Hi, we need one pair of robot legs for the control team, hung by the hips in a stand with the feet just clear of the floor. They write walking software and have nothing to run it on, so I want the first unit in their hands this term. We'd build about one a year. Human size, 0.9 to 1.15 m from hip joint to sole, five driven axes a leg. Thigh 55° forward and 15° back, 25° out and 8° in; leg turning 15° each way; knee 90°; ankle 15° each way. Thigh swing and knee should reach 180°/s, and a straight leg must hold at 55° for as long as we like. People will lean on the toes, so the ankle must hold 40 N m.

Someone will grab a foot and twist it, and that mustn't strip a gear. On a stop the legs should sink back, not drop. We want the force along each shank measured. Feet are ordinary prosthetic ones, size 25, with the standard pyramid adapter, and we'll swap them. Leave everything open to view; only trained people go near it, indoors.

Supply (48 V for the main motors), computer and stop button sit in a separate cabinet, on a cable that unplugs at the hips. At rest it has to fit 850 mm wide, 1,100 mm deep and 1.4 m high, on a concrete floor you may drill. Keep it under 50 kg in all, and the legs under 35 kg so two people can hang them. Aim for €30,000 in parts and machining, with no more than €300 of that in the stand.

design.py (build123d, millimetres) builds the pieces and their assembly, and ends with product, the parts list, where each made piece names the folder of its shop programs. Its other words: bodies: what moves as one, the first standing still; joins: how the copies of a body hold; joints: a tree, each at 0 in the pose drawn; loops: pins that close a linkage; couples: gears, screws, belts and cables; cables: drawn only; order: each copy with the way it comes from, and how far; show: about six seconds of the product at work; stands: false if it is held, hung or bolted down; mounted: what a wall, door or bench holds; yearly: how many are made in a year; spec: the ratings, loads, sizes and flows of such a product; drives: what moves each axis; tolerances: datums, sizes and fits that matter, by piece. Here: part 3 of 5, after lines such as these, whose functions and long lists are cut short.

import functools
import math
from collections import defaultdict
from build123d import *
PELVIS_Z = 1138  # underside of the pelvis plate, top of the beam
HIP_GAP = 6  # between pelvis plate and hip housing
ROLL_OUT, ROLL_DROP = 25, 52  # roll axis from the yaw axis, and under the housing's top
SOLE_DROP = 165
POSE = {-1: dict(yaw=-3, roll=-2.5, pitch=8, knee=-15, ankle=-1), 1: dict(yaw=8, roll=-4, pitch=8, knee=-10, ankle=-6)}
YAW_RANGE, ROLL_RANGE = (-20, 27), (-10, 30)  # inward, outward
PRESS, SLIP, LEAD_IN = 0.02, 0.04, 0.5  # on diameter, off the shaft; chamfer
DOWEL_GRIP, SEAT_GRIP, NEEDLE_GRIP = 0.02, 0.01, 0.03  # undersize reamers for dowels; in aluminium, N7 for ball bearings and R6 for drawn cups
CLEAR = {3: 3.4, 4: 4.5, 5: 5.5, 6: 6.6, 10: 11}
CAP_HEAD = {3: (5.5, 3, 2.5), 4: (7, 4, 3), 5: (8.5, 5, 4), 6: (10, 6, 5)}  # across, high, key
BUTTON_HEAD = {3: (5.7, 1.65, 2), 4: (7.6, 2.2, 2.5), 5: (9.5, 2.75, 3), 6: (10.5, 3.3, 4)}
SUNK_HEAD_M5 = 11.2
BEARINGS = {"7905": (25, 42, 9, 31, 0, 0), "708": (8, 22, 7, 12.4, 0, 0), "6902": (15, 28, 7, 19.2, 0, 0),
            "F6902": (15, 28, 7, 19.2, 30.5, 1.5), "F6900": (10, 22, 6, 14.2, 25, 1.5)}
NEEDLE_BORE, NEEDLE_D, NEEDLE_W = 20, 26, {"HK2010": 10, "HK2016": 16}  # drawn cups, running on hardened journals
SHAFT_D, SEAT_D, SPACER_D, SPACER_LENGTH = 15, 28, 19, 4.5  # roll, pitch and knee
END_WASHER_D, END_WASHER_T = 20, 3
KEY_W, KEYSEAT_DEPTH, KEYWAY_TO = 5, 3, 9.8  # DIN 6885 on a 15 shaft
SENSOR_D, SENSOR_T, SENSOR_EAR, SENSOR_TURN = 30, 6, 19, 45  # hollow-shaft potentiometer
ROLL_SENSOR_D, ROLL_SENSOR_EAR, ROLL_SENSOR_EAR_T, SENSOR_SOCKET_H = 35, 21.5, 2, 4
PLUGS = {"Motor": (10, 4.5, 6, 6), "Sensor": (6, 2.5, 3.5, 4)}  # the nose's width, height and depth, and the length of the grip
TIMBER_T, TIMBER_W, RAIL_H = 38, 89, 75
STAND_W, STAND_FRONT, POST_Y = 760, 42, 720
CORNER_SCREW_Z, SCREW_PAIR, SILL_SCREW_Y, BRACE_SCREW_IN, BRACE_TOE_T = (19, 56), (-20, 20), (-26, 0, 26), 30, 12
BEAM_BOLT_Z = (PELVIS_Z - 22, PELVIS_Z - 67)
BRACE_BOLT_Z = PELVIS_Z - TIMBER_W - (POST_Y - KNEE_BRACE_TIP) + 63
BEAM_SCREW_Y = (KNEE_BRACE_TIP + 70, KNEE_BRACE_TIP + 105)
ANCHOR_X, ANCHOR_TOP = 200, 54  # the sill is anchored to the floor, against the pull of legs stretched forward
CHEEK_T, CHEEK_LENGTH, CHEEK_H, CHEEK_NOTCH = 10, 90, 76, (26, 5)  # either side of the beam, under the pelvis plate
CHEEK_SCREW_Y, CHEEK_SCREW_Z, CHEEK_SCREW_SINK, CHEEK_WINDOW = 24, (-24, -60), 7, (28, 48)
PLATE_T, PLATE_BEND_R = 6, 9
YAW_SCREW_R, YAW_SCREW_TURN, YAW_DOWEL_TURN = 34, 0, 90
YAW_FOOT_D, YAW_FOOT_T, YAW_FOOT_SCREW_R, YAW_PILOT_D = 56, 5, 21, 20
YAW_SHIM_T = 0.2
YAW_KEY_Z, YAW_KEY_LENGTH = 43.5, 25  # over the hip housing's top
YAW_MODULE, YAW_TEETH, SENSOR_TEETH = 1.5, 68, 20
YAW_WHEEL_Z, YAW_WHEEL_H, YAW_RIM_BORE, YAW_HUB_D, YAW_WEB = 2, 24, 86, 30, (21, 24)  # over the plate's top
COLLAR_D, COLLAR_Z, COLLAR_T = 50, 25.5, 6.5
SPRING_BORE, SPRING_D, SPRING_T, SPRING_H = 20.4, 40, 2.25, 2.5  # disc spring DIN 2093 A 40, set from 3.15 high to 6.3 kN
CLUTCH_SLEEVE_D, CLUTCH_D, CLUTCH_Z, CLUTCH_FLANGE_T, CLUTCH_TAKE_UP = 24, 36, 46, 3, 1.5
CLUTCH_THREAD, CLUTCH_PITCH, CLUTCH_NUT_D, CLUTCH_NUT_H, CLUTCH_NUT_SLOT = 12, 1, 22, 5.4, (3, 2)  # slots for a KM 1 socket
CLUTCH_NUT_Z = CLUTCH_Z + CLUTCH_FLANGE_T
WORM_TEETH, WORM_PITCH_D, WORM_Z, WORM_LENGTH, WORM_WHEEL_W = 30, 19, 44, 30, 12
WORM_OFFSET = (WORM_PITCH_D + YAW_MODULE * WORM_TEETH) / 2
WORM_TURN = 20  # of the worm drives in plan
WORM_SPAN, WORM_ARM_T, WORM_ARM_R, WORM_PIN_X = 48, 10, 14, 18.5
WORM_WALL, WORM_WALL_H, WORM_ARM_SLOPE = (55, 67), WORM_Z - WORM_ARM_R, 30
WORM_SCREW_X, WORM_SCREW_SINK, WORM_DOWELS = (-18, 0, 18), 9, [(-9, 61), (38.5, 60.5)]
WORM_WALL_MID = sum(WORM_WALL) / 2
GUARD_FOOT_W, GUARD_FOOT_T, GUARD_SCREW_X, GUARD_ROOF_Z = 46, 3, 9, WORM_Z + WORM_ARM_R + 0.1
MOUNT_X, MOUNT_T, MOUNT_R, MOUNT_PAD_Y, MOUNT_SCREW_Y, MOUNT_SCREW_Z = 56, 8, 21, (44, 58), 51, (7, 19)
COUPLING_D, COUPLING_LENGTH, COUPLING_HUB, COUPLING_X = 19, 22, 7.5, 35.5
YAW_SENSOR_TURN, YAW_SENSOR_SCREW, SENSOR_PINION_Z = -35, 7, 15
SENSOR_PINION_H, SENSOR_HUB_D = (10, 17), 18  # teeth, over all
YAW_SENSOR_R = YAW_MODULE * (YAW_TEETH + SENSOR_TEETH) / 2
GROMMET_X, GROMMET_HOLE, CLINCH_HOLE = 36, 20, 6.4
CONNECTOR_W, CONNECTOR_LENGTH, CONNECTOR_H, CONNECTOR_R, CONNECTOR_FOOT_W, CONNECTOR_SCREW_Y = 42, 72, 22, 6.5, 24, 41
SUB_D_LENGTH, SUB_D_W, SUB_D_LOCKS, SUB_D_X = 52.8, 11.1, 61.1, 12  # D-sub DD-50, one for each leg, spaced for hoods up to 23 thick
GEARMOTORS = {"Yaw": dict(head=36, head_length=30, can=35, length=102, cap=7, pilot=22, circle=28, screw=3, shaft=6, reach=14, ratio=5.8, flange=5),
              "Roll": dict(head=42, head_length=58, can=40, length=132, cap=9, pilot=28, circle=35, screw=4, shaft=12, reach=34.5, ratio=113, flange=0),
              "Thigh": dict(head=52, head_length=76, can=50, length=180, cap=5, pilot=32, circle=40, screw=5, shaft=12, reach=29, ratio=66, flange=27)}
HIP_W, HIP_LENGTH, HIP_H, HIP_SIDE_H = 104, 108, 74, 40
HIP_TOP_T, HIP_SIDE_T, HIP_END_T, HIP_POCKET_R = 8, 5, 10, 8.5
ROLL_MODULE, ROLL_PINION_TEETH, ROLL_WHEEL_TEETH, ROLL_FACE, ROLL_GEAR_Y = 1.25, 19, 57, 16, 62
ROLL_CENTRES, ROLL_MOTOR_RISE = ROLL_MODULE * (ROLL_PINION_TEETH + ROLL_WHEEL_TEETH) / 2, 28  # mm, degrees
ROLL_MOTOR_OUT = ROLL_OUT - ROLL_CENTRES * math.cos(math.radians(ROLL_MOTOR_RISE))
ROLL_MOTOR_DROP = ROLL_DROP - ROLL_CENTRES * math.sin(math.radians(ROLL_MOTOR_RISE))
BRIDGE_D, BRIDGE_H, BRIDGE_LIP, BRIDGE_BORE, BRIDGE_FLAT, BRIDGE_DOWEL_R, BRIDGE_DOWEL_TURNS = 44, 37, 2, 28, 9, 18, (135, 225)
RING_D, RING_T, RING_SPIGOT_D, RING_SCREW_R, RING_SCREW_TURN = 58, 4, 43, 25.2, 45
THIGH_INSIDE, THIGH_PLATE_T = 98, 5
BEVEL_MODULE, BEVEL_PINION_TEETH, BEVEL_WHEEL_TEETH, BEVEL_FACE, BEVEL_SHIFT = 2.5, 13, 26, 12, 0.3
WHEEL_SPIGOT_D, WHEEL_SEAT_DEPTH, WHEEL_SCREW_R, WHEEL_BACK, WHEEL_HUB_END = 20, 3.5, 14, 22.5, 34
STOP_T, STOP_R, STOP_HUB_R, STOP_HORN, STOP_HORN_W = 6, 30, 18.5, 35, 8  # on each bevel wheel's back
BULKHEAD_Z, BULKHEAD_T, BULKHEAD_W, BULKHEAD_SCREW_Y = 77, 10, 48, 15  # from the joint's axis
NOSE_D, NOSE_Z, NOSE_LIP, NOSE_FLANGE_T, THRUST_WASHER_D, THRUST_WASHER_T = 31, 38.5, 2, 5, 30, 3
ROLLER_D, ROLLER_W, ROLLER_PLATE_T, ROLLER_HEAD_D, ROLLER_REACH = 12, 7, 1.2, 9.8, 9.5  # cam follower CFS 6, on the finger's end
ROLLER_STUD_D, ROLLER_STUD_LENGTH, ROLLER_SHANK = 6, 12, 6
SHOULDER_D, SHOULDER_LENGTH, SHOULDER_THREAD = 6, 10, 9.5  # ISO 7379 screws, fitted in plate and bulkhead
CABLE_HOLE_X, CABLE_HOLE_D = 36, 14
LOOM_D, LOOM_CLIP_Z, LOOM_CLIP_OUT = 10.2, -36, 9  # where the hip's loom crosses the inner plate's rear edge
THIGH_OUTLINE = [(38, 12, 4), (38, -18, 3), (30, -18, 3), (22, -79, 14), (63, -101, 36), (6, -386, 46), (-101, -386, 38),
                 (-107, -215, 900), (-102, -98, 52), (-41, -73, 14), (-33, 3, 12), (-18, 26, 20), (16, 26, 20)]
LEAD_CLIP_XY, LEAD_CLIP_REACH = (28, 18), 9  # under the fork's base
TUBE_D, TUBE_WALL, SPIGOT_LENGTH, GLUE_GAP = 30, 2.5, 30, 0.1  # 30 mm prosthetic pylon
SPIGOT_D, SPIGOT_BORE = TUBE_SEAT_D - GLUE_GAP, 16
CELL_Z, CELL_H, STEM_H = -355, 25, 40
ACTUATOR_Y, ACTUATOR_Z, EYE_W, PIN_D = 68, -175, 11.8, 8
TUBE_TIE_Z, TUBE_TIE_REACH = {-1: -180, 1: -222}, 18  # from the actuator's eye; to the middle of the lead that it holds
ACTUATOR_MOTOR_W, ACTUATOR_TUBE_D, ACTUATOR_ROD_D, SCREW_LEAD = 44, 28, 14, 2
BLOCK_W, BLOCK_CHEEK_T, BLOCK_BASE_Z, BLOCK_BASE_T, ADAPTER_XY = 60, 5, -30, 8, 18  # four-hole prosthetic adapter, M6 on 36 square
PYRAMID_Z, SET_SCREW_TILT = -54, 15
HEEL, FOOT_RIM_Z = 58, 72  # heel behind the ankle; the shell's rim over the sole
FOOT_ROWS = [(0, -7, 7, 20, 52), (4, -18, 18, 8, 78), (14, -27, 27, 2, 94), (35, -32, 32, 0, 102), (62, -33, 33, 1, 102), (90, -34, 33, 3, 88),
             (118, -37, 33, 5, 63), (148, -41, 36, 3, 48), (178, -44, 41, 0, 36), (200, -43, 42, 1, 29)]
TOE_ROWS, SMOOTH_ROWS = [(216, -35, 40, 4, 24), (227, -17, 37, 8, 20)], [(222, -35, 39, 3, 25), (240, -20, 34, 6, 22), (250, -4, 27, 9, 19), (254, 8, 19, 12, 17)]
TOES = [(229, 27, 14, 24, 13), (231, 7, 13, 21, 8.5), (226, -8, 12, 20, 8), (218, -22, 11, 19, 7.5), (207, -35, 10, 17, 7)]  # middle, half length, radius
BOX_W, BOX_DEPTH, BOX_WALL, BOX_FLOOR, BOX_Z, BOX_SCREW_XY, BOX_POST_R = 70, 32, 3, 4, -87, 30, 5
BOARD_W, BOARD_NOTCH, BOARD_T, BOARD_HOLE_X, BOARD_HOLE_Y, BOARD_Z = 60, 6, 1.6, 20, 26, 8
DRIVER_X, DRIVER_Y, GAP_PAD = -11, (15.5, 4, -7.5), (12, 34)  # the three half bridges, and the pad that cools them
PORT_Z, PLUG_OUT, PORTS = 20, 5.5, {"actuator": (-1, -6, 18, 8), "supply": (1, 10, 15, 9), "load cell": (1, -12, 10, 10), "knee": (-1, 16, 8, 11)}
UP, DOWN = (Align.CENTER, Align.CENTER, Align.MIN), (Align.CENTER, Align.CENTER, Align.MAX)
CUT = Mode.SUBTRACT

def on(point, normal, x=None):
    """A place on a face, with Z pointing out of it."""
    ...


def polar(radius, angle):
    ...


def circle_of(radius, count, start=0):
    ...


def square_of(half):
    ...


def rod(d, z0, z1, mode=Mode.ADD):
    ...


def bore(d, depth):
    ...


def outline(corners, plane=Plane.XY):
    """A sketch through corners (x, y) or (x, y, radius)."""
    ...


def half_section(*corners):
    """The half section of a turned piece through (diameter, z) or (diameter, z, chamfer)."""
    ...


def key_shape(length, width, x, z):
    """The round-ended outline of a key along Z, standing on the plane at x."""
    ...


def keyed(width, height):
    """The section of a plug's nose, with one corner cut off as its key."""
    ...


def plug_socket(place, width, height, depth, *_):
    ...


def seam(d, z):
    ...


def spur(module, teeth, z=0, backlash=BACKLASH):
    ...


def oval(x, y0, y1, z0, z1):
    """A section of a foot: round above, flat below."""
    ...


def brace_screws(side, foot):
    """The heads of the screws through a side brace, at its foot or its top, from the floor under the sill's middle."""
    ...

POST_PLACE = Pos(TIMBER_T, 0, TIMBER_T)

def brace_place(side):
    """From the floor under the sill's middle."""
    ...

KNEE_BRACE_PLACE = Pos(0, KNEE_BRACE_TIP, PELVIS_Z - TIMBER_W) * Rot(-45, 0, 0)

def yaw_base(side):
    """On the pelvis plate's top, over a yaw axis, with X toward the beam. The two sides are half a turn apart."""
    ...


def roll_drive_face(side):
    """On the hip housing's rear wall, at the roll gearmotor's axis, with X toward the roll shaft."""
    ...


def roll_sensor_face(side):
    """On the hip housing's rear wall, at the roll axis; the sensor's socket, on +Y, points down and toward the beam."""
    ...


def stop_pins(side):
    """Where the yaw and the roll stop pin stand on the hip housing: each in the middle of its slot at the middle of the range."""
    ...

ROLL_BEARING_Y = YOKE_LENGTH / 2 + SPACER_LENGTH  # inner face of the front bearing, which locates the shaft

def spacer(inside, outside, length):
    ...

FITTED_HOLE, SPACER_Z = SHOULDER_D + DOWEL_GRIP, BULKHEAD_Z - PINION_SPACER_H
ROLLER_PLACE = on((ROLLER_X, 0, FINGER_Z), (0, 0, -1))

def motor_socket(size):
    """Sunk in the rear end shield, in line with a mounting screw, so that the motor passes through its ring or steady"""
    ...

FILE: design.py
def make_worm_wheel():
    """z = 0 is the pelvis plate's top. A tooth points to +Y at the worm's height. The throated rim is drawn as a helical gear"""
    twist = math.degrees(WORM_WHEEL_W * YAW_MODULE / WORM_PITCH_D / (YAW_MODULE * WORM_TEETH / 2))
    z0, z1, hub_z = WORM_Z - WORM_WHEEL_W / 2, WORM_Z + WORM_WHEEL_W / 2, COLLAR_Z + COLLAR_T
    with BuildPart() as wheel:
        add(Solid.extrude_linear_with_rotation(Rot(0, 0, 90 - twist / 2) * spur(YAW_MODULE, WORM_TEETH, z0, 0.1), (0, 0, z0), (0, 0, WORM_WHEEL_W), twist))
        rod(CLUTCH_D, hub_z, z0)
        rod(CLUTCH_SLEEVE_D, hub_z, z1, CUT)
        rod(CLUTCH_D + 0.4, CLUTCH_Z, z1, CUT)
    return wheel.part


def make_disc_spring():
    """As pressed"""
    with BuildPart() as spring:
        revolve(half_section((SPRING_BORE, 0), (SPRING_D, SPRING_H - SPRING_T), (SPRING_D, SPRING_H), (SPRING_BORE, SPRING_T)))
    return spring.part


def coupling_screws(radius):
    return [on((radius, 0, z), (1, 0, 0)) for z in (COUPLING_HUB / 2, COUPLING_LENGTH - COUPLING_HUB / 2)]


def make_coupling():
    """Its two hubs and the sliding disc as one piece"""
    with BuildPart() as coupling:
        rod(COUPLING_D, 0, COUPLING_LENGTH)
        for z0, z1 in ((0, COUPLING_HUB + 0.5), (COUPLING_LENGTH - COUPLING_HUB - 0.5, COUPLING_LENGTH)):
            rod(6, z0, z1, CUT)
        for z in (COUPLING_HUB, COUPLING_LENGTH - COUPLING_HUB):
            seam(COUPLING_D, z)
        with Locations(*coupling_screws(COUPLING_D / 2)):
            bore(3, COUPLING_D / 2)
    return coupling.part


def ball_row(name, play=0):
    """The balls, drawn as a rib of the inner ring in a groove of the outer one"""
    _, _, width, shoulder, *_ = BEARINGS[name]
    return [(shoulder + d + 2 * play, width / 2 + s * (1.2 + play)) for d, s in ((0, -1), (2, -1), (2, 1), (0, 1))]


def make_outer_ring(name):
    _, outside, width, shoulder, flange, flange_t = BEARINGS[name]
    seal, inside = (outside + shoulder) / 2 + 1, shoulder + 0.1
    rim = [(flange, 0), (flange, flange_t), (outside, flange_t)] if flange else [(outside, 0, 0.3)]
    with BuildPart() as ring:
        revolve(half_section((inside, 0.3), (seal, 0.3), (seal, 0), *rim, (outside, width, 0.3), (seal, width), (seal, width - 0.3), (inside, width - 0.3),
                             *ball_row(name, 0.05)[::-1]))
    return ring.part


def make_inner_ring(name):
    inside, _, width, shoulder, *_ = BEARINGS[name]
    with BuildPart() as ring:
        revolve(half_section((inside, 0, 0.3), (shoulder, 0), *ball_row(name), (shoulder, width), (inside, width, 0.3)))
    return ring.part


def make_needle_bearing(name):
    """Cup and needles as one ring"""
    with BuildPart() as cup:
        revolve(half_section((NEEDLE_BORE + 0.03, 0, 0.3), (NEEDLE_D, 0, 0.8), (NEEDLE_D, NEEDLE_W[name], 0.8), (NEEDLE_BORE + 0.03, NEEDLE_W[name], 0.3)))
    return cup.part


def make_roller_stud():
    """The cam follower's stud with its side plate, which bears on the work at z = 0"""
    d, head_z = ROLLER_STUD_D, ROLLER_PLATE_T + ROLLER_W + 0.1
    with BuildPart() as stud:
        revolve(half_section((0, -ROLLER_STUD_LENGTH), (d, -ROLLER_STUD_LENGTH, 0.6), (d, 0), (ROLLER_HEAD_D, 0), (ROLLER_HEAD_D, ROLLER_PLATE_T), (d, ROLLER_PLATE_T),
                             (d, head_z), (ROLLER_HEAD_D, head_z), (ROLLER_HEAD_D, ROLLER_REACH, 0.3), (0, ROLLER_REACH)))
        hex_socket(3, ROLLER_REACH, 2.5)
    return stud.part


def make_roller():
    """The cam follower's outer ring and needles as one ring"""
    with BuildPart() as roller:
        with Locations((0, 0, ROLLER_PLATE_T + 0.05)):
            add(spacer(ROLLER_STUD_D + 0.03, ROLLER_D, ROLLER_W))
    return roller.part


def sensor_socket(d):
    return on((0, d / 2 + SENSOR_SOCKET_H, (SENSOR_T - 0.5) / 2), (0, 1, 0), (1, 0, 0))


def sensor_case(d, shaft, ear, ear_t, hole):
    """Its ears lie along X, and its socket points to +Y."""
    with BuildPart() as case:
        with BuildSketch():
            SlotCenterToCenter(2 * ear, 7)
        extrude(amount=ear_t)
        rod(d, 0, SENSOR_T - 0.5)
        with Locations(sensor_socket(d)):
            Box(8, SENSOR_T - 0.5, SENSOR_SOCKET_H + 1, align=DOWN)
        plug_socket(sensor_socket(d), *PLUGS["Sensor"])
        rod(shaft + 4.6, 0, SENSOR_T, CUT)
        with Locations(*[(s * ear, 0, ear_t) for s in (-1, 1)]):
            bore(hole, ear_t)
    return case.part


def make_sensor_case():
    """Its ears have M3 inserts, so it is screwed on from outside."""
    return sensor_case(SENSOR_D, SHAFT_D, SENSOR_EAR, SENSOR_T - 0.5, 3)


def make_roll_sensor_case():
    return sensor_case(ROLL_SENSOR_D, NEEDLE_BORE, ROLL_SENSOR_EAR, ROLL_SENSOR_EAR_T, CLEAR[3])


def make_sensor_hub(shaft):
    """Its four slit jaws grip the shaft, and can be turned on it by hand to the sensor's middle"""
    inside, outside = shaft - 4 * PRESS, shaft + 4
    with BuildPart() as hub:
        revolve(half_section((inside, 0, 0.3), (outside, 0), (outside, 1), (outside + 0.5, 1), (outside + 0.5, SENSOR_T - 1), (outside, SENSOR_T - 1),
                             (outside, SENSOR_T), (inside, SENSOR_T, 0.3)))
        with Locations((0, 0, SENSOR_T)):
            for turn in (0, 90):
                Box(outside + 1, 0.8, SENSOR_T - 2, rotation=(0, 0, turn), align=DOWN, mode=CUT)
    return hub.part


YAW_SENSOR_SOCKET = on((11 + SENSOR_SOCKET_H, 0, 6), (1, 0, 0), (0, 1, 0))


def make_yaw_sensor():
    with BuildPart() as case:
        rod(22, 0, 13)
        with Locations(YAW_SENSOR_SOCKET):
            Box(8, SENSOR_T - 0.5, SENSOR_SOCKET_H + 1, align=DOWN)
        plug_socket(YAW_SENSOR_SOCKET, *PLUGS["Sensor"])
        rod(6.1, 3, 13, CUT)
        rod(9.1, 3, 6, CUT)
        with Locations((0, -YAW_SENSOR_SCREW), (0, YAW_SENSOR_SCREW)):
            Cylinder(3 / 2, 8, align=UP, mode=CUT)
    return case.part


def make_yaw_sensor_shaft():
    with BuildPart() as shaft:
        rod(6 - SLIP / 2, 3.05, 38)
        rod(9, 3.05, 5.95)
    return shaft.part


def make_actuator_head():
    """The upper eye, at the origin, and the rear cap with the potentiometer."""
    with BuildPart() as head:
        with Locations(on((0, 0, 0), (1, 0, 0))):
            Cylinder(10, EYE_W)
        Box(EYE_W, 20, 18, align=DOWN)
        with Locations(on((0, 0, 0), (1, 0, 0))):
            Cylinder((PIN_D + 0.05) / 2, EYE_W, mode=CUT)
        extrude(motor_square(-18), -24)
        rod(5.1, -42, -32, CUT)
    return head.part

def motor_square(z, less=0):
    half, corner = ACTUATOR_MOTOR_W / 2 - less, 4
    return outline([p for x, y in square_of(1) for p in [(x * half, y * (half - corner)), (x * (half - corner), y * half)][::x * y]], Plane.XY.offset(z))


def make_actuator_stator():
    with BuildPart() as stator:
        extrude(motor_square(-42, 0.3), -48)
        rod(26.4, -90, -42, CUT)
    return stator.part


def make_actuator_tube():
    """Front cap with the thrust bearings, and the tube that guides the nut."""
    with BuildPart() as barrel:
        extrude(motor_square(-90), -10)
        revolve(half_section((0, -100), (ACTUATOR_TUBE_D, -100), (ACTUATOR_TUBE_D, -248, 1), (22, -248), (22, -258, 1), (0, -258)))
        rod(24, -244, -112, CUT)
        rod(8.1, -112, -90, CUT)
        rod(ACTUATOR_ROD_D + 0.1, -258, -244, CUT)
    return barrel.part


def make_actuator_screw():
    """The motor's rotor and the 10 x 2 ball screw on its shaft."""
    with BuildPart() as screw:
        rod(5, -44, -33)
        rod(26, -89.9, -44)
        rod(8, -112.1, -89.9)
        rod(10, -232, -112.1)
    return screw.part


def make_actuator_rod():
    """Ball nut, rod and lower eye, which is at the origin."""
    with BuildPart() as pushrod:
        with Locations(on((0, 0, 0), (1, 0, 0))):
            Cylinder(9, EYE_W)
        rod(10, 5, 22)
        rod(ACTUATOR_ROD_D, 22, 115)
        rod(23.9, 115, 145)
        rod(10.1, 55, 145, CUT)
        with Locations(on((0, 0, 0), (1, 0, 0))):
            Cylinder((PIN_D + 0.05) / 2, EYE_W, mode=CUT)
    return pushrod.part


def load_cell(*body):
    """Spigots for the two tubes, either side of the measuring body, whose top is at z = 0. They come blank, and are cross-drilled with the tubes."""
    with BuildPart() as cell:
        revolve(half_section((0, SPIGOT_LENGTH), (SPIGOT_D, SPIGOT_LENGTH, 1), (SPIGOT_D, 0), *body, (SPIGOT_D, -CELL_H),
                             (SPIGOT_D, -CELL_H - SPIGOT_LENGTH, 1), (0, -CELL_H - SPIGOT_LENGTH)))
        with Locations(*[on((TUBE_D, 0, z), (1, 0, 0)) for z in (SPIGOT_LENGTH / 2, -CELL_H - SPIGOT_LENGTH / 2)]):
            bore(5 - DOWEL_GRIP, 2 * TUBE_D)
    return cell.part


def make_disc_load_cell():
    return load_cell((42, 0, 1), (42, -8), (39, -8), (39, -11), (48, -11, 1), (48, -CELL_H, 1))


def make_sleeve_load_cell():
    return load_cell((TUBE_D + 0.4, 0), (TUBE_D + 0.4, 68), (38, 68, 2), (38, -CELL_H + 8), (42, -CELL_H + 8, 1), (42, -CELL_H, 1))


def make_adapter_plate():
    """The four-hole top of the pyramid receiver, from the ankle axis."""
    with BuildPart() as plate:
        with BuildSketch(Plane.XY.offset(BLOCK_BASE_Z)):
            RectangleRounded(48, 48, 6)
        extrude(amount=-8)
        rod(36, BLOCK_BASE_Z - 13, BLOCK_BASE_Z - 8)
        with Locations(*[(x, y, BLOCK_BASE_Z) for x, y in square_of(ADAPTER_XY)]):
            bore(6, 8)
    return plate.part


def set_screw_places():
    """The outer ends of the four set screws, square to the pyramid's faces."""
    return [Rot(0, 0, turn) * Pos(7, 0, PYRAMID_Z) * Rot(0, 90 + SET_SCREW_TILT, 0) * Pos(0, 0, 14) for turn in (0, 90, 180, 270)]


def make_receiver():
    top, bottom = BLOCK_BASE_Z - 13, PYRAMID_Z - 12
    with BuildPart() as receiver:
        revolve(half_section((0, top), (44, top, 3), (47, bottom, 1.5), (30, bottom), (25, bottom + 2), (25, top - 4), (0, top - 4)))
        with Locations(*[place * Pos(0, 0, 6) for place in set_screw_places()]):
            bore(8, 20)
    return receiver.part


def make_pyramid():
    """The foot's male adapter, on its dome."""
    lean, bottom = math.tan(math.radians(SET_SCREW_TILT)), PYRAMID_Z - 12
    with BuildPart() as pyramid:
        for z in (5, -10):
            with BuildSketch(Plane.XY.offset(PYRAMID_Z + z)):
                Rectangle(14 + 2 * z * lean, 14 + 2 * z * lean)
        loft()
        revolve(half_section((0, bottom + 2), (25, bottom + 2), (30, bottom), (36, bottom - 2.4), (36, bottom - 5), (0, bottom - 5)))
    return pyramid.part


KEEL_TOP = SOLE_DROP + PYRAMID_Z - 17  # over the sole
KEEL_W = 36
KEEL_OUTLINE = [(HEEL - 20, KEEL_TOP), (HEEL - 20, 34, 10), (16, 22, 3), (16, 12, 3), (100, 17, 200), (185, 9, 2), (185, 15, 2), (HEEL + 20, 42, 22), (HEEL + 20, KEEL_TOP)]


def keel_blade():
    return extrude(outline(KEEL_OUTLINE, Plane.XZ), KEEL_W / 2, both=True, mode=Mode.PRIVATE)


def make_right_keel():
    """Along X from the heel, on the sole."""
    with BuildPart() as keel:
        add(keel_blade())
    return keel.part


def make_left_keel():
    """With a bolted block on its instep."""
    with BuildPart() as keel:
        add(keel_blade())
        extrude(outline([(HEEL + 10, KEEL_TOP), (HEEL + 10, FOOT_RIM_Z + 1), (HEEL + 42, FOOT_RIM_Z + 1, 2), (HEEL + 44, FOOT_RIM_Z + 10, 2), (HEEL + 24, KEEL_TOP, 4)], Plane.XZ), KEEL_W / 2 + 2, both=True)
        with Locations(*[on((HEEL + 35, y, FOOT_RIM_Z + 14), (3, 0, 5)) for y in (-10, 10)]):
            Cylinder(5, 8)
    return keel.part


def foot_shell(rows, toes=()):
    with BuildPart() as shell:
        add(Solid.make_loft([oval(*row) for row in rows]))
        for x, y, z, length, radius in toes:
            with BuildSketch(Plane.XY.offset(z)) as toe:
                with Locations((x, y)):
                    SlotOverall(2 * length, 2 * radius)
                split(bisect_by=Plane.XZ.offset(-y))
            revolve(axis=Axis((x, y, z), (1, 0, 0)))
        split(bisect_by=Plane.XY.offset(FOOT_RIM_Z), keep=Keep.BOTTOM)
        add(keel_blade(), mode=CUT)
    return shell.part


def make_right_foot_shell():
    return foot_shell(FOOT_ROWS + TOE_ROWS, TOES)


def make_left_foot_shell():
    return foot_shell([(x, -y1, -y0, z0, z1) for x, y0, y1, z0, z1 in FOOT_ROWS + SMOOTH_ROWS])


def sock(folds, front):
    """The liner's cuff, bunched on the shell's rim: (height, half length, half width) at each fold."""
    with BuildPart() as cuff:
        for z, length, width in folds:
            with BuildSketch(Plane.XY.offset(FOOT_RIM_Z + z)):
                with Locations((HEEL - 2, 0)):
                    Ellipse(length, width)
        loft()
        with Locations((HEEL - 20, 0, FOOT_RIM_Z)):
            Box(front, KEEL_W + (front > 40) * 4, 30, align=(Align.MIN, Align.CENTER, Align.MIN), mode=CUT)
    return cuff.part


def make_right_sock():
    return sock([(0, 43, 30), (5, 44, 32), (10, 39, 29), (15, 39, 30), (20, 33, 28), (24, 32, 28)], 40)


def make_left_sock():
    return sock([(0, 41, 28), (4, 40, 29), (8, 35, 26)], 80)


def port_nose(port):
    _, _, width, height = PORTS[port]
    return width - 4, height - 3, 6, PLUG_OUT - 1.5


def make_port_socket(port):
    """Panel socket; the panel's face is at z = 0."""
    _, _, width, height = PORTS[port]
    with BuildPart() as socket:
        with BuildSketch():
            RectangleRounded(width + 3, height + 2, 1)
        extrude(amount=1.5)
        with BuildSketch():
            RectangleRounded(width - 0.2, height - 0.2, 2.5)
        extrude(amount=-7)
        for s in (-1, 1):  # a barbed arm at each end, with room behind it to bend
            x = s * (width / 2 - 0.1)
            extrude(outline([(x, -BOX_WALL - 0.1), (x + s * 0.5, -BOX_WALL - 0.1), (x, -7)], Plane.XZ), 1.4, both=True)
            with Locations((x - s * 1.2, 0, 0)):
                Box(0.8, height, 7, align=DOWN, mode=CUT)
        plug_socket(Pos(0, 0, 1.5), *port_nose(port))
    return socket.part


def make_plug(width, height, depth, grip):
    """The socket's mouth is at z = 0. It latches as sold, and is drawn as a push fit"""
    with BuildPart() as plug:
        extrude(keyed(width + PRESS, height + PRESS), -depth)
        Box(width + 1, height + 1, grip, align=UP)
    return plug.part


def make_connector():
    """Surface housing for the tether's two plugs, which go in from above and are keyed against being turned round"""
    x, y, taper = SUB_D_W / 2, SUB_D_LENGTH / 2, SUB_D_W * math.tan(math.radians(10))
    with BuildPart() as housing:
        with BuildSketch():
            RectangleRounded(CONNECTOR_FOOT_W, 2 * CONNECTOR_SCREW_Y + 8, 3)
        extrude(amount=2.5)
        with BuildSketch():
            RectangleRounded(CONNECTOR_W, CONNECTOR_LENGTH, CONNECTOR_R)
        extrude(amount=CONNECTOR_H)
        for s in (-1, 1):
            extrude(Pos(s * SUB_D_X, 0, CONNECTOR_H) * outline([(x, y, 2.5), (-x, y - taper, 2.5), (-x, taper - y, 2.5), (x, -y, 2.5)]), -6, mode=CUT)
        with Locations(*[(u * SUB_D_X, v * SUB_D_LOCKS / 2, CONNECTOR_H) for u, v in square_of(1)]):
            bore(2.8, 6)  # 4-40, for the hoods' locking screws
        with Locations((0, -CONNECTOR_SCREW_Y, 2.5), (0, CONNECTOR_SCREW_Y, 2.5)):
            bore(CLEAR[3], 2.5)
    return housing.part


def make_grommet():
    with BuildPart() as grommet:
        revolve(half_section((15, -1.5), (22, -1.5, 0.5), (22, 0), (GROMMET_HOLE, 0), (GROMMET_HOLE, PLATE_T), (24, PLATE_T), (24, PLATE_T + 1.5, 0.5), (15, PLATE_T + 1.5)))
    return grommet.part


def make_cable_bush():
    """Its flange lies on the face at z = 0"""
    with BuildPart() as bush:
        core, crest = CABLE_HOLE_D - 0.5, CABLE_HOLE_D + 5 * PRESS
        ribs = [corner for z in (-8, -5.5, -3) for corner in ((core, z), (crest, z + 1), (crest, z + 2), (core, z + 2))]
        revolve(half_section((12, -BULKHEAD_T - 1, 0.3), (core, -BULKHEAD_T - 1), *ribs, (core, 0), (17, 0), (17, 1), (12, 1, 0.5)))
    return bush.part


def make_gap_pad():
    """Leads the bridges' heat from the board to the case; drawn as squeezed"""
    with BuildPart() as pad:
        Box(*GAP_PAD, BOARD_Z - BOX_FLOOR, align=UP)
    return pad.part


def make_cable_tie():
    """Drawn tight round a loom; its head is too wide for the bush"""
    with BuildPart() as tie:
        rod(12.4, 0, 3.5)
        with Locations((7, 0, 0)):
            Box(4, 5, 3.5, align=UP)
        rod(LOOM_D, 0, 3.5, CUT)
    return tie.part


def make_tube_tie():
    """Drawn tight round the actuator's tube and, on +X, the potentiometer's lead."""
    with BuildPart() as tie:
        rod(ACTUATOR_TUBE_D + 2.4, 0, 3.5)
        with Locations((TUBE_TIE_REACH, 0, 0)):
            rod(8, 0, 3.5)
            rod(5.4, 0, 3.5, CUT)
        with Locations((0, ACTUATOR_TUBE_D / 2 + 2, 0)):
            Box(5, 4, 3.5, align=UP)
        rod(ACTUATOR_TUBE_D, 0, 3.5, CUT)
    return tie.part


def make_splice():
    """In the right load cell's lead, which runs along Z."""
    with BuildPart() as splice:
        revolve(half_section((4, -6), (9, -6, 1.5), (9, 6, 1.5), (4, 6)))
        seam(9, 0)
    return splice.part


def make_edge_clip():
    """Pushed on to a thigh plate's edge, x = 0, from +X; its strap holds the loom, which runs along Z"""
    with BuildPart() as clip:
        with Locations((-2, 0, 0)):
            Box(12, 10, THIGH_PLATE_T + 3)
        with Locations((LOOM_CLIP_OUT, 0, 0)):
            Cylinder(LOOM_D / 2 + 1.5, 4.6)
            Cylinder(LOOM_D / 2, THIGH_PLATE_T + 3, mode=CUT)
        Box(8, 10, THIGH_PLATE_T - 2 * PRESS, align=(Align.MAX, Align.CENTER, Align.CENTER), mode=CUT)
    return clip.part


def make_lead_clip():
    """P-clip for a 4 mm lead, which runs along Y; its screw is at the origin"""
    with BuildPart() as clip:
        with BuildSketch():
            with Locations((LEAD_CLIP_REACH / 2 - 2, 0)):
                Rectangle(LEAD_CLIP_REACH + 4, 8)
        extrude(amount=2)
        with Locations(on((LEAD_CLIP_REACH, 0, 3.2), (0, 1, 0))):
            Cylinder(3.2, 8)
            Cylinder(2.05, 8, mode=CUT)
        rod(CLEAR[4], 0, 2, CUT)
    return clip.part


def make_rating_plate():
    with BuildPart() as plate:
        with BuildSketch():
            RectangleRounded(58, 50, 1.5)
        extrude(amount=0.4)
    return plate.part


# ---------------------------------------------------------------- standard parts
def hex_socket(key, z, depth):
    with BuildSketch(Plane.XY.offset(z)) as sketch:
        RegularPolygon(key / 2, 6, major_radius=False)
    extrude(sketch.sketch, -depth, mode=CUT)


def make_cap_screw(d, length):
    across, high, key = CAP_HEAD[d]
    with BuildPart() as screw:
        revolve(half_section((0, -length), (d, -length, 0.12 * d), (d, 0), (across, 0), (across, high, 0.1 * d), (0, high)))
        hex_socket(key, high, 0.55 * high)
    return screw.part


def make_button_screw(d, length):
    across, high, key = BUTTON_HEAD[d]
    with BuildPart() as screw:
        with BuildSketch(Plane.XZ):
            with BuildLine():
                Polyline((0.65 * key, high), (0, high), (0, -length), (0.38 * d, -length), (d / 2, 0.12 * d - length), (d / 2, 0), (across / 2, 0), (across / 2, 0.15 * high))
                RadiusArc((across / 2, 0.15 * high), (0.65 * key, high), -0.62 * across)
            make_face()
        revolve()
        hex_socket(key, high, 0.6 * high)
    return screw.part


def make_shoulder_screw():
    shoulder, tip = SHOULDER_D - SLIP / 2, -SHOULDER_LENGTH - SHOULDER_THREAD
    with BuildPart() as screw:
        revolve(half_section((0, tip), (5, tip, 0.6), (5, -SHOULDER_LENGTH), (shoulder, -SHOULDER_LENGTH, 0.2), (shoulder, 0), (10, 0), (10, 4.5, 0.5), (0, 4.5)))
        hex_socket(3, 4.5, 2.5)
    return screw.part


def make_sunk_screw(length):
    with BuildPart() as screw:
        revolve(half_section((0, -length), (5, -length, 0.5), (5, -3.1), (SUNK_HEAD_M5, 0), (0, 0)))
        hex_socket(3, 0, 2.2)
    return screw.part


def make_set_screw(d, length):
    with BuildPart() as screw:
        revolve(half_section((0, -length), (d, -length, 0.1 * d), (d, 0), (0, 0)))
        hex_socket(d / 2, 0, 0.4 * length)
    return screw.part


def make_wood_screw(d, length):
    with BuildPart() as screw:
        revolve(half_section((0, -length), (0.4, -length), (d, 1.2 * d - length), (d, -d / 2), (2 * d, 0), (0, 0)))
        for turn in (0, 90):
            Box(d, 0.2 * d, 0.35 * d, rotation=(0, 0, turn), align=DOWN, mode=CUT)
    return screw.part


def make_bolt():
    with BuildPart() as bolt:
        with BuildSketch():
            RegularPolygon(8, 6, major_radius=False)
        extrude(amount=6.4)
        rod(10, -130, 0)
    return bolt.part


def make_nut():
    with BuildPart() as nut:
        with BuildSketch():
            RegularPolygon(8, 6, major_radius=False)
            Circle(5, mode=CUT)
        extrude(amount=8.4)
    return nut.part


def make_lock_nut():
    with BuildPart() as nut:
        with BuildSketch():
            RegularPolygon(5, 6, major_radius=False)
        extrude(amount=5.2)
        revolve(half_section((0, 5.2), (9.4, 5.2), (9.4, 7, 0.7), (0, 7)))
        rod(6, 0, 7, CUT)
    return nut.part


def make_clutch_nut():
    """Its locking ring keeps the clutch's setting"""
    width, depth = CLUTCH_NUT_SLOT
    with BuildPart() as nut:
        revolve(half_section((CLUTCH_THREAD, 0), (CLUTCH_NUT_D, 0, LEAD_IN), (CLUTCH_NUT_D, CLUTCH_NUT_H, 1.4), (CLUTCH_THREAD, CLUTCH_NUT_H)))
        with PolarLocations(CLUTCH_NUT_D / 2, 4):
            Box(2 * depth, width, CLUTCH_NUT_H, align=UP, mode=CUT)
    return nut.part


def make_floor_anchor():
    """Only the stud that stands out of the floor is drawn"""
    with BuildPart() as anchor:
        revolve(half_section((0, 0), (10, 0), (10, ANCHOR_TOP, 1), (0, ANCHOR_TOP)))
    return anchor.part


def make_ring(inside, outside, thickness):
    with BuildPart() as ring:
        rod(outside, 0, thickness)
        rod(inside, 0, thickness, CUT)
    return ring.part


def make_clinch_nut():
    with BuildPart() as nut:
        revolve(half_section((5, -0.9), (6.4, -0.9), (6.4, 0), (8.7, 0), (8.7, 2), (5, 2)))
    return nut.part


def make_dowel(d, length):
    with BuildPart() as dowel:
        revolve(half_section((0, 0), (d, 0, 0.1 * d), (d, length, 0.1 * d), (0, length)))
    return dowel.part


def make_key(length, width=KEY_W, floor=SHAFT_D / 2 - KEYSEAT_DEPTH):
    """Lies in a shaft along Z, on its +X side."""
    with BuildPart() as key:
        extrude(key_shape(length, width - SLIP / 4, floor, 0), width)
    return key.part


# ---------------------------------------------------------------- where each copy stands, and how it gets there
PLACES, BODIES = defaultdict(list), {"pelvis": []}
JOINS, JOINTS, COUPLES, LOOPS, DRIVES, WIRING, FRAMES = [], [], [], [], [], [], {}
X, Y, Z = (1, 0, 0), (0, 1, 0), (0, 0, 1)
NX, NY, NZ = (-1, 0, 0), (0, -1, 0), (0, 0, -1)
ORIGIN, HAND = (0, 0, 0), {-1: "right", 1: "left"}


def point(frame, at=ORIGIN):
    return [round(v, 4) for v in (frame * Pos(*at)).position]


def way(frame, along=Z):
    return [round(v, 5) for v in (frame * Pos(*along)).position - frame.position]


def copy(piece, body, place):
    PLACES[piece].append(place)
    name = f"{piece}-{len(PLACES[piece])}"
    BODIES.setdefault(body, []).append(name)
    return name


def join(how, host, *copies):
    JOINS.extend([name, host, how] for name in copies)


def step(copies, frame=Pos(), along=Z, travel=30):
    return {"put": [copies] if isinstance(copies, str) else copies, "from": way(frame, along), "travel": travel}


def steered(copies, *moves):
    """A way in round a corner, given from the place outward."""
    return {"put": copies, "path": list(moves)}


def fit(piece, body, place, along=Z, travel=30, pressed_in=None):
    """Places one copy and gives the step that brings it in along its own axis."""
    name = copy(piece, body, place)
    if pressed_in:
        join("press", pressed_in, name)
    return step(name, place, along, travel)


def base(piece, body, place):
    return {"put": [copy(piece, body, place)]}


def last(piece):
    return f"{piece}-{len(PLACES[piece])}"


def screws(piece, body, places, travel=0):
    """Screws with one direction; their length stands at the end of the piece's name."""
    return step([copy(piece, body, place) for place in places], places[0], Z, travel or int(piece.rpartition("x")[2]) + 2)


def dowel(piece, body, frame, hosts, along=X):
    """A pin centred on the frame's origin, pressed through its hosts."""
    length = int(piece.rpartition("x")[2])
    result = fit(piece, body, frame * on(ORIGIN, along) * Pos(0, 0, -length / 2), Z, length + 2)
    join("press", last(piece), *hosts)
    return result


def bearing(name, place, outer, inner, along=NZ, travel=12):
    """outer and inner: the body of each ring. The outer ring is pressed into its seat, if a copy is named after its body."""
    rings = [copy(f"Bearing {name} outer", outer[0], place), copy(f"Bearing {name} inner", inner, place)]
    for seat in outer[1:]:
        join("press", seat, rings[0])
    return step(rings, place, along, travel)


def inner_rings(name, count):
    total = len(PLACES[f"Bearing {name} inner"])
    return [f"Bearing {name} inner-{total - k}" for k in range(count)]


def group(name, steps, frame=None, along=Z, travel=30, path=None):
    """Builds a group aside, then brings it in."""
    coming = {"put": [f"@{name}"]}
    if path:
        coming["path"] = [way(frame, move) for move in path]
    elif frame:
        coming = step(f"@{name}", frame, along, travel)
    return [{"group": name, "steps": steps}, coming]


def hinge(name, parent, child, frame, along=Z, limits=None, pose=0):
    JOINTS.append({"name": name, "type": "hinge", "on": parent, "moves": child, "at": point(frame), "axis": way(frame, along)})
    if limits:
        JOINTS[-1]["range"] = [round(v - pose, 1) for v in sorted(limits)]


def couple(follows, drive, ratio, between, **more):
    COUPLES.append({"follows": follows, "drive": drive, "ratio": ratio, "between": between, **more})


def plug_in(kind, lead, body, socket, unit):
    """The plug at a lead's end, which goes in when the robot is wired."""
    FRAMES[f"{lead} plug"] = body, socket * Pos(0, 0, PLUGS[kind][3])
    name = copy(f"{kind} plug", body, socket)
    join("press", unit, name)
    if body.endswith(("thigh", "shank")):  # between the thigh plates: the knee's plugs come from the front, the hip's from behind
        WIRING.append(steered([name], way(socket, (0, 0, 8 if kind == "Sensor" else 25 if "knee" in lead else 18)), way(FRAMES[body], (0, -110 if "knee" in lead else 110, 0))))
    else:
        WIRING.append(step(name, socket, Z, 30 if "roll sensor" in lead else 8))


def gearmotor(size, joint, body, output_body, face, output_place, socket_way, **rating):
    """A gearmotor on its face, turned so that its socket looks the way given. Its output turns with output_body, on a hinge of that name."""
    face = max((face * Rot(0, 0, turn) for turn in (0, 90, 180, 270)), key=lambda f: Vector(way(f * motor_socket(size))).dot(Vector(socket_way)))
    rotor = f"{joint} rotor"
    fixed = ["gearhead", "stator", "encoder cap"] + (["motor flange"] if GEARMOTORS[size]["flange"] else [])
    parts = [copy(f"{size} {part}", body, face) for part in fixed] + [copy(f"{size} rotor", rotor, face), copy(f"{size} output", output_body, output_place)]
    hinge(output_body, body, output_body, face)
    hinge(rotor, body, rotor, face)
    couple(rotor, output_body, GEARMOTORS[size]["ratio"], parts[-2:], unit=True)
    DRIVES.append({"joint": joint, "by": [parts[1], parts[-2]], **rating})
    plug_in("Motor", joint, body, face * motor_socket(size), parts[1])
    return step(parts, face, Z, 150 if size == "Roll" else 40)


def sensor(piece, joint, place, case_body, hub_body, along=Z, travel=10):
    parts = [copy(piece, case_body, place), copy(f"{piece} hub", hub_body, place)]
    plug_in("Sensor", f"{joint} sensor", case_body, place * sensor_socket(ROLL_SENSOR_D if piece == "Roll sensor" else SENSOR_D), parts[0])
    return step(parts, place, along, travel)


def end_screw(d, length, body, place):
    """A washer and a screw on a shaft's end."""
    return [fit("End washer", body, place, Z, 8), screws(f"Button screw M{d}x{length}", body, [place * Pos(0, 0, END_WASHER_T)])]


def build_stand():
    b, rail_x, sill = "pelvis", (STAND_W - TIMBER_T) / 2, Pos(0, POST_Y, 0)
    steps = [base("Sill", b, sill)]
    for s in (-1, 1):
        half = sill * Rot(0, 0, 90 - 90 * s)
        steps += [fit("Post", b, half * POST_PLACE), screws("Wood screw 6x100", b, [half * on((TIMBER_T, y, 0), NZ) for y in SCREW_PAIR]),
                  fit(f"{HAND[s].title()} rail", b, Pos(s * rail_x, POST_Y, 0), (s, 0, 0)),
                  screws("Wood screw 6x100", b, [half * on((STAND_W / 2, y, TIMBER_T / 2), X) for y in SILL_SCREW_Y]),
                  fit(f"{HAND[s].title()} brace", b, sill * brace_place(s))]
        steps += [screws("Wood screw 6x70", b, [sill * p for p in brace_screws(s, foot)]) for foot in (False, True)]
    steps += [fit("Front rail", b, Pos(0, STAND_FRONT + TIMBER_T / 2, 0), NY),
              screws("Wood screw 6x100", b, [on((s * rail_x, STAND_FRONT, z), NY) for s in (-1, 1) for z in CORNER_SCREW_Z])]
    steps += [step(copy("Knee brace", b, KNEE_BRACE_PLACE), Pos(), NY, 100), fit("Beam", b, Pos(0, 0, PELVIS_Z), Z, 150),
              screws("Wood screw 6x140", b, [Pos(0, y, PELVIS_Z) for y in BEAM_SCREW_Y])]
    at = lambda s, more: [on((s * (1.5 * TIMBER_T + more), POST_Y, z), (s, 0, 0)) for z in (*BEAM_BOLT_Z, BRACE_BOLT_Z)]
    steps += [step([copy("Washer M10", b, p) for p in at(-1, 0)], Pos(), NX, 5), screws("Bolt M10x130", b, at(-1, 2)),
              step([copy("Washer M10", b, p) for p in at(1, 0)], Pos(), X, 20), step([copy("Nut M10", b, p) for p in at(1, 2)], Pos(), X, 20)]
    steps += [step([copy(piece, b, sill * Pos(s * ANCHOR_X, 0, z)) for s in (-1, 1)], sill, Z, travel)
              for piece, z, travel in (("Floor anchor", 0, 60), ("Washer M10", TIMBER_T, 20), ("Nut M10", TIMBER_T + 2, 20))]
    cheeks = [Rot(0, 0, turn) * Pos(TIMBER_T / 2, 0, PELVIS_Z) for turn in (0, 180)]
    steps += [fit("Beam cheek", b, cheek, X, 10) for cheek in cheeks]
    return steps + [screws("Cap screw M6x50", b, [cheek * on((CHEEK_T - CHEEK_SCREW_SINK, CHEEK_SCREW_Y, z), X) for z in CHEEK_SCREW_Z]) for cheek in cheeks]


def build_pelvis():
    b, plate = "pelvis", Pos(0, 0, PELVIS_Z)
    under = lambda frame, x, y: frame * on((x, y, -PLATE_T), NZ)
    steps = [base("Pelvis plate", b, plate)]
    for side in (-1, 1):
        top, leg = plate * yaw_base(side), HAND[side]
        nuts = [copy("Clinch nut M5", b, under(top * Rot(0, 0, WORM_TURN), x, WORM_WALL_MID)) for x in WORM_SCREW_X]
        join("press", "Pelvis plate-1", *nuts)  # clinched into the sheet
        housing = [base("Yaw housing", b, top)]
        housing += [bearing("7905", top * Pos(0, 0, z), (b, last("Yaw housing")), f"{leg} hip", NZ, 22) for z in (BEARINGS["7905"][2] + YAW_SHIM_T, YAW_SHIM_T)]
        housing += [fit("Bearing shim", b, top, NZ, 3)]
        steps += [step(nuts, plate, NZ, 5), *group(f"{leg} yaw housing", housing, top)]
        steps += [dowel("Dowel 4x12", b, top * Pos(x, y, 0), ["Pelvis plate-1", last("Yaw housing")], Z) for x, y in circle_of(YAW_SCREW_R, 2, YAW_DOWEL_TURN)]
        steps += [screws("Button screw M5x16", b, [under(top, x, y) for x, y in circle_of(YAW_SCREW_R, 6, YAW_SCREW_TURN)])]
        FRAMES[f"{leg} hip yaw sensor"] = spot = top * Rot(0, 0, YAW_SENSOR_TURN) * Pos(YAW_SENSOR_R, 0, 0)
        steps += [step([copy("Yaw sensor", b, spot), copy("Yaw sensor shaft", f"{leg} sensor pinion", spot)], spot, Z, 30),
                  screws("Button screw M3x12", b, [under(spot, 0, s * YAW_SENSOR_SCREW) for s in (-1, 1)]),
                  {"put": [copy("Grommet", b, plate * Pos(side * GROMMET_X, 0, 0))], "from": list(Z), "travel": 10}]
        plug_in("Sensor", f"{leg} hip yaw sensor", b, spot * YAW_SENSOR_SOCKET, last("Yaw sensor"))
    spot = plate * Pos(0, 0, PLATE_T)
    return steps + [fit("Tether connector", b, spot), screws("Button screw M3x8", b, [spot * Pos(0, s * CONNECTOR_SCREW_Y, 2.5) for s in (-1, 1)])]

def build_hip(side):
    """The hip housing with its roll gearmotor, hung in the yaw bearings, and the yaw drive."""
    leg, pose = HAND[side], POSE[side]
    b, hip, top = f"{leg} hip", FRAMES[f"{leg} hip"], Pos(0, 0, PELVIS_Z) * yaw_base(side)
    inward = lambda limits: [side * v for v in limits]
    hinge(f"{leg} hip yaw", "pelvis", b, hip, Z, inward(YAW_RANGE), pose["yaw"])
    housing = copy(f"{leg.title()} hip housing", b, hip)
    steps = [{"put": [housing]}]
    yaw_pin, roll_pin = stop_pins(side)
    steps += [bearing("F6902", hip * on((side * ROLL_OUT, -ROLL_BEARING_Y, -ROLL_DROP), NY), (b, housing), f"{leg} hip yoke"),
              fit("Needle bearing HK2010", b, hip * roll_sensor_face(side) * Pos(0, 0, -HIP_END_T), Z, 12, pressed_in=housing),
              dowel("Hardened dowel 6x20", b, hip * yaw_pin * Pos(0, 0, 10 - HIP_TOP_T), [housing], Z),
              dowel("Hardened dowel 8x24", b, hip * roll_pin * Pos(0, 0, 12 - HIP_END_T), [housing], Z)]
    motor_at = lambda y, out: hip * on((side * ROLL_MOTOR_OUT, y, -ROLL_MOTOR_DROP), out, X)
    toward = -90 - side * (90 - ROLL_MOTOR_RISE)
    turn = toward + 180 + 180 / ROLL_PINION_TEETH + (toward + 90 - pose["roll"]) * ROLL_WHEEL_TEETH / ROLL_PINION_TEETH
    FRAMES[f"{leg} roll pinion"] = pinion = motor_at(0, Y) * Rot(0, 0, turn)
    face_y, drive_face = HIP_LENGTH / 2 - HIP_END_T, hip * roll_drive_face(side)
    ring = motor_at(-HIP_LENGTH / 2, NY) * Rot(0, 0, 90 + side * RING_SCREW_TURN)
    steps += [gearmotor("Roll", f"{leg} hip roll", b, f"{leg} roll pinion", drive_face * on((0, 0, -HIP_END_T), NZ, (1, 1, 0)), pinion * Pos(0, 0, face_y) * Rot(180, 0, 0),
                        (-side, 0, -2), rated=42, peak=64, speed=120),
              screws("Cap screw M4x16", b, [drive_face * Pos(GEARMOTORS["Roll"]["circle"] / 2, 0, 0)]),
              *[dowel("Dowel 4x12", b, drive_face * Pos(*polar(BRIDGE_DOWEL_R, turn)), [housing], Z) for turn in BRIDGE_DOWEL_TURNS],
              fit("Motor ring", b, ring, Z, 50), screws("Button screw M3x8", b, [ring * Pos(s * RING_SCREW_R, 0, RING_T) for s in (-1, 1)]),
              fit("Yaw shaft", b, hip, Z, 10), screws("Countersunk screw M5x12", b, [hip * Pos(x, y, YAW_FOOT_T) for x, y in circle_of(YAW_FOOT_SCREW_R, 6, 30)])]
    join("press", last("Yaw shaft"), *[f"Bearing 7905 inner-{k + 2 + side}" for k in (0, 1)])
    stack = hip * Pos(0, 0, HIP_GAP + PLATE_T)
    steps = group(b, steps, hip, NZ, 70)
    steps += [fit("Key 5x5x25", b, hip * Pos(0, 0, YAW_KEY_Z), X, 6), fit("Yaw wheel", b, stack, Z, 50), fit("Disc spring", b, stack * Pos(0, 0, YAW_WEB[1])),
              fit("Yaw collar", b, stack * Pos(0, 0, COLLAR_Z)), fit("Worm wheel", b, stack), fit("Clutch hub", b, stack * Pos(0, 0, CLUTCH_Z)),
              fit("Clutch nut", b, stack * Pos(0, 0, CLUTCH_NUT_Z), Z, 10)]

    dial = f"{leg} sensor pinion"
    pinion = FRAMES[f"{leg} hip yaw sensor"] * Pos(0, 0, SENSOR_PINION_Z) * Rot(0, 0, 180 + 180 / SENSOR_TEETH + (YAW_SENSOR_TURN - pose["yaw"]) * YAW_TEETH / SENSOR_TEETH)
    steps += [fit("Sensor pinion", dial, pinion), fit("Set screw M3x6", dial, pinion * on((SENSOR_HUB_D / 2 - SLIP / 4, 0, sum(SENSOR_PINION_H) / 2), X), Z, 8)]
    hinge(dial, "pelvis", dial, pinion)
    couple(dial, f"{leg} hip yaw", -YAW_TEETH / SENSOR_TEETH, [last("Sensor pinion"), last("Yaw wheel")])

    b, worm_body, drive = "pelvis", f"{leg} worm", top * Rot(0, 0, WORM_TURN)
    axis = drive * on((0, WORM_OFFSET, WORM_Z), X, NY)
    worm = axis * Rot(0, 0, WORM_TEETH * (pose["yaw"] - WORM_TURN))
    shaft = worm * Rot(0, 0, 180 * (way(worm, X)[2] < 0))
    mount = drive * on((MOUNT_X, WORM_OFFSET, WORM_Z), X, Y)
    unit = [base("Worm bracket", b, drive)]
    reach, coupling = WORM_SPAN / 2 + WORM_ARM_T, shaft * Pos(0, 0, COUPLING_X)
    unit += [bearing("708", axis * on((0, 0, s * (reach - BEARINGS["708"][2])), (0, 0, s)), (b, last("Worm bracket")), worm_body, Z, 8) for s in (-1, 1)]
    unit += [step(copy("Worm", worm_body, worm), drive, Z, 30), {"put": [copy("Worm shaft", worm_body, shaft)], "from": way(axis), "travel": 90},
             dowel("Spring pin 3x14", worm_body, shaft * Pos(0, 0, WORM_PIN_X), [last("Worm"), last("Worm shaft")]),
             fit("Washer M6", worm_body, shaft * on((0, 0, -reach), NZ), Z, 16), fit("Lock nut M6", worm_body, shaft * on((0, 0, -reach - 1.6), NZ), Z, 16),
             fit("Oldham coupling", worm_body, coupling, Z, 10)]
    motor = [base("Motor mount", b, mount),
             gearmotor("Yaw", f"{leg} hip yaw", b, worm_body, mount * Pos(0, 0, MOUNT_T), shaft * Pos(0, 0, MOUNT_X + MOUNT_T), way(mount, (-1, -1, 0)), rated=6, peak=17, speed=240),
             screws("Button screw M3x12", b, [mount * on((x, y, 0), NZ) for x, y in circle_of(GEARMOTORS["Yaw"]["circle"] / 2, 4, 45)])]
    unit += [*group(f"{leg} yaw motor", motor, mount, Z, 25),
             screws("Cap screw M4x16", b, [drive * on((MOUNT_X + MOUNT_T, MOUNT_SCREW_Y, z), X) for z in MOUNT_SCREW_Z]),
             screws("Set screw M3x6", worm_body, [coupling * place for place in coupling_screws(8.5 - SLIP / 4)])]
    couple(worm_body, f"{leg} hip yaw", WORM_TEETH, [last("Worm"), last("Worm wheel")])
    return steps + [*group(f"{leg} worm drive", unit, drive, path=[(0, 3.4, 0), (0, 0, 70)]),
                    *[dowel("Dowel 5x35", b, drive * Pos(x, y, 17.5 - PLATE_T), ["Pelvis plate-1"], Z) for x, y in WORM_DOWELS],
                    screws("Cap screw M5x30", b, [drive * Pos(x, WORM_WALL_MID, WORM_WALL_H - WORM_SCREW_SINK) for x in WORM_SCREW_X]),
                    fit("Worm guard", b, drive, Z, 40),
                    screws("Button screw M3x8", b, [drive * Pos(GUARD_SCREW_X, WORM_WALL_MID, WORM_WALL_H + GUARD_FOOT_T)])]


def bevel_wheel(body, frame, yoke, stop):
    """A bevel wheel and its stop plate on a yoke, with a tooth toward the frame's Z. The dowels carry their torque."""
    place = frame * on(ORIGIN, X, Z)
    return [*[dowel("Hardened dowel 5x30", body, place * Pos(x, y, WHEEL_BACK + STOP_T - 15), [yoke], Z) for x, y in circle_of(WHEEL_SCREW_R, 2)],
            fit("Bevel wheel", body, place, Z, 24), fit(stop, body, place * Pos(0, 0, WHEEL_BACK), Z, 14),
            screws("Cap screw M5x30", body, [place * Pos(x, y, WHEEL_BACK + STOP_T) for x, y in circle_of(WHEEL_SCREW_R, 4, 45)])]


def bevel_drive(joint, thigh, module, angle, wheel, steady, socket_way):
    """Bulkhead, gearmotor, housing and pinion; the module's Z runs from the joint's axis toward the motor, and the wheel lies on +X."""
    body, ratio, face_z = f"{joint} pinion", -BEVEL_WHEEL_TEETH / BEVEL_PINION_TEETH, BULKHEAD_Z + BULKHEAD_T
    pinion = module * Rot(0, 0, 180 / BEVEL_PINION_TEETH + ratio * angle)
    roller, roller_body = module * ROLLER_PLACE, f"{joint} roller"
    housing = [base("Pinion housing", thigh, module), step([copy("Roller stud", thigh, roller), copy("Back-up roller", roller_body, roller)], roller, Z, 14)]
    hinge(roller_body, thigh, roller_body, roller)  # idles on the wheel's back
    housing += [fit("Needle bearing HK2016", thigh, module * Pos(0, 0, NOSE_Z + NOSE_LIP + k * NEEDLE_W["HK2016"]), Z, 42, pressed_in=last("Pinion housing")) for k in (0, 1)]
    steps = [base("Bulkhead", thigh, module * Pos(0, 0, BULKHEAD_Z)),
             gearmotor("Thigh", joint, thigh, body, module * Pos(0, 0, face_z), pinion * Pos(0, 0, face_z), socket_way, rated=40, peak=85, speed=210),
             fit("Pinion spacer", thigh, module * Pos(0, 0, SPACER_Z), NZ), *group(f"{joint} pinion housing", housing, module, NZ, 30),
             screws("Cap screw M5x45", thigh, [module * on((x, y, SPACER_Z - NOSE_FLANGE_T), NZ) for x, y in circle_of(GEARMOTORS["Thigh"]["circle"] / 2, 4, 45)]),
             fit("Thrust washer", thigh, module * Pos(0, 0, NOSE_Z - THRUST_WASHER_T), NZ, 20), fit("Bevel pinion", body, pinion, NZ, 60),
             *group(f"{joint} steady", [base("Motor steady", thigh, steady), fit("Steady lining", thigh, steady, Z, 10)], module, Z, 70)]
    join("glue", last("Motor steady"), last("Steady lining"))
    join("glue", last("Thigh output"), last("Bevel pinion"))  # demountable retaining compound takes the play out of the key
    couple(body, joint, ratio, [last("Bevel pinion"), wheel])
    return steps


def loom_clip(side):
    """On the inner thigh plate's rear edge, with X out of the edge and Z into the thigh."""
    (y0, z0, _), (y1, z1, _) = THIGH_OUTLINE[2:4]
    return on((-side * (THIGH_INSIDE + THIGH_PLATE_T) / 2, y0 + (y1 - y0) * (LOOM_CLIP_Z - z0) / (z1 - z0), LOOM_CLIP_Z), (side, 0, 0), (0, z0 - z1, y1 - y0))
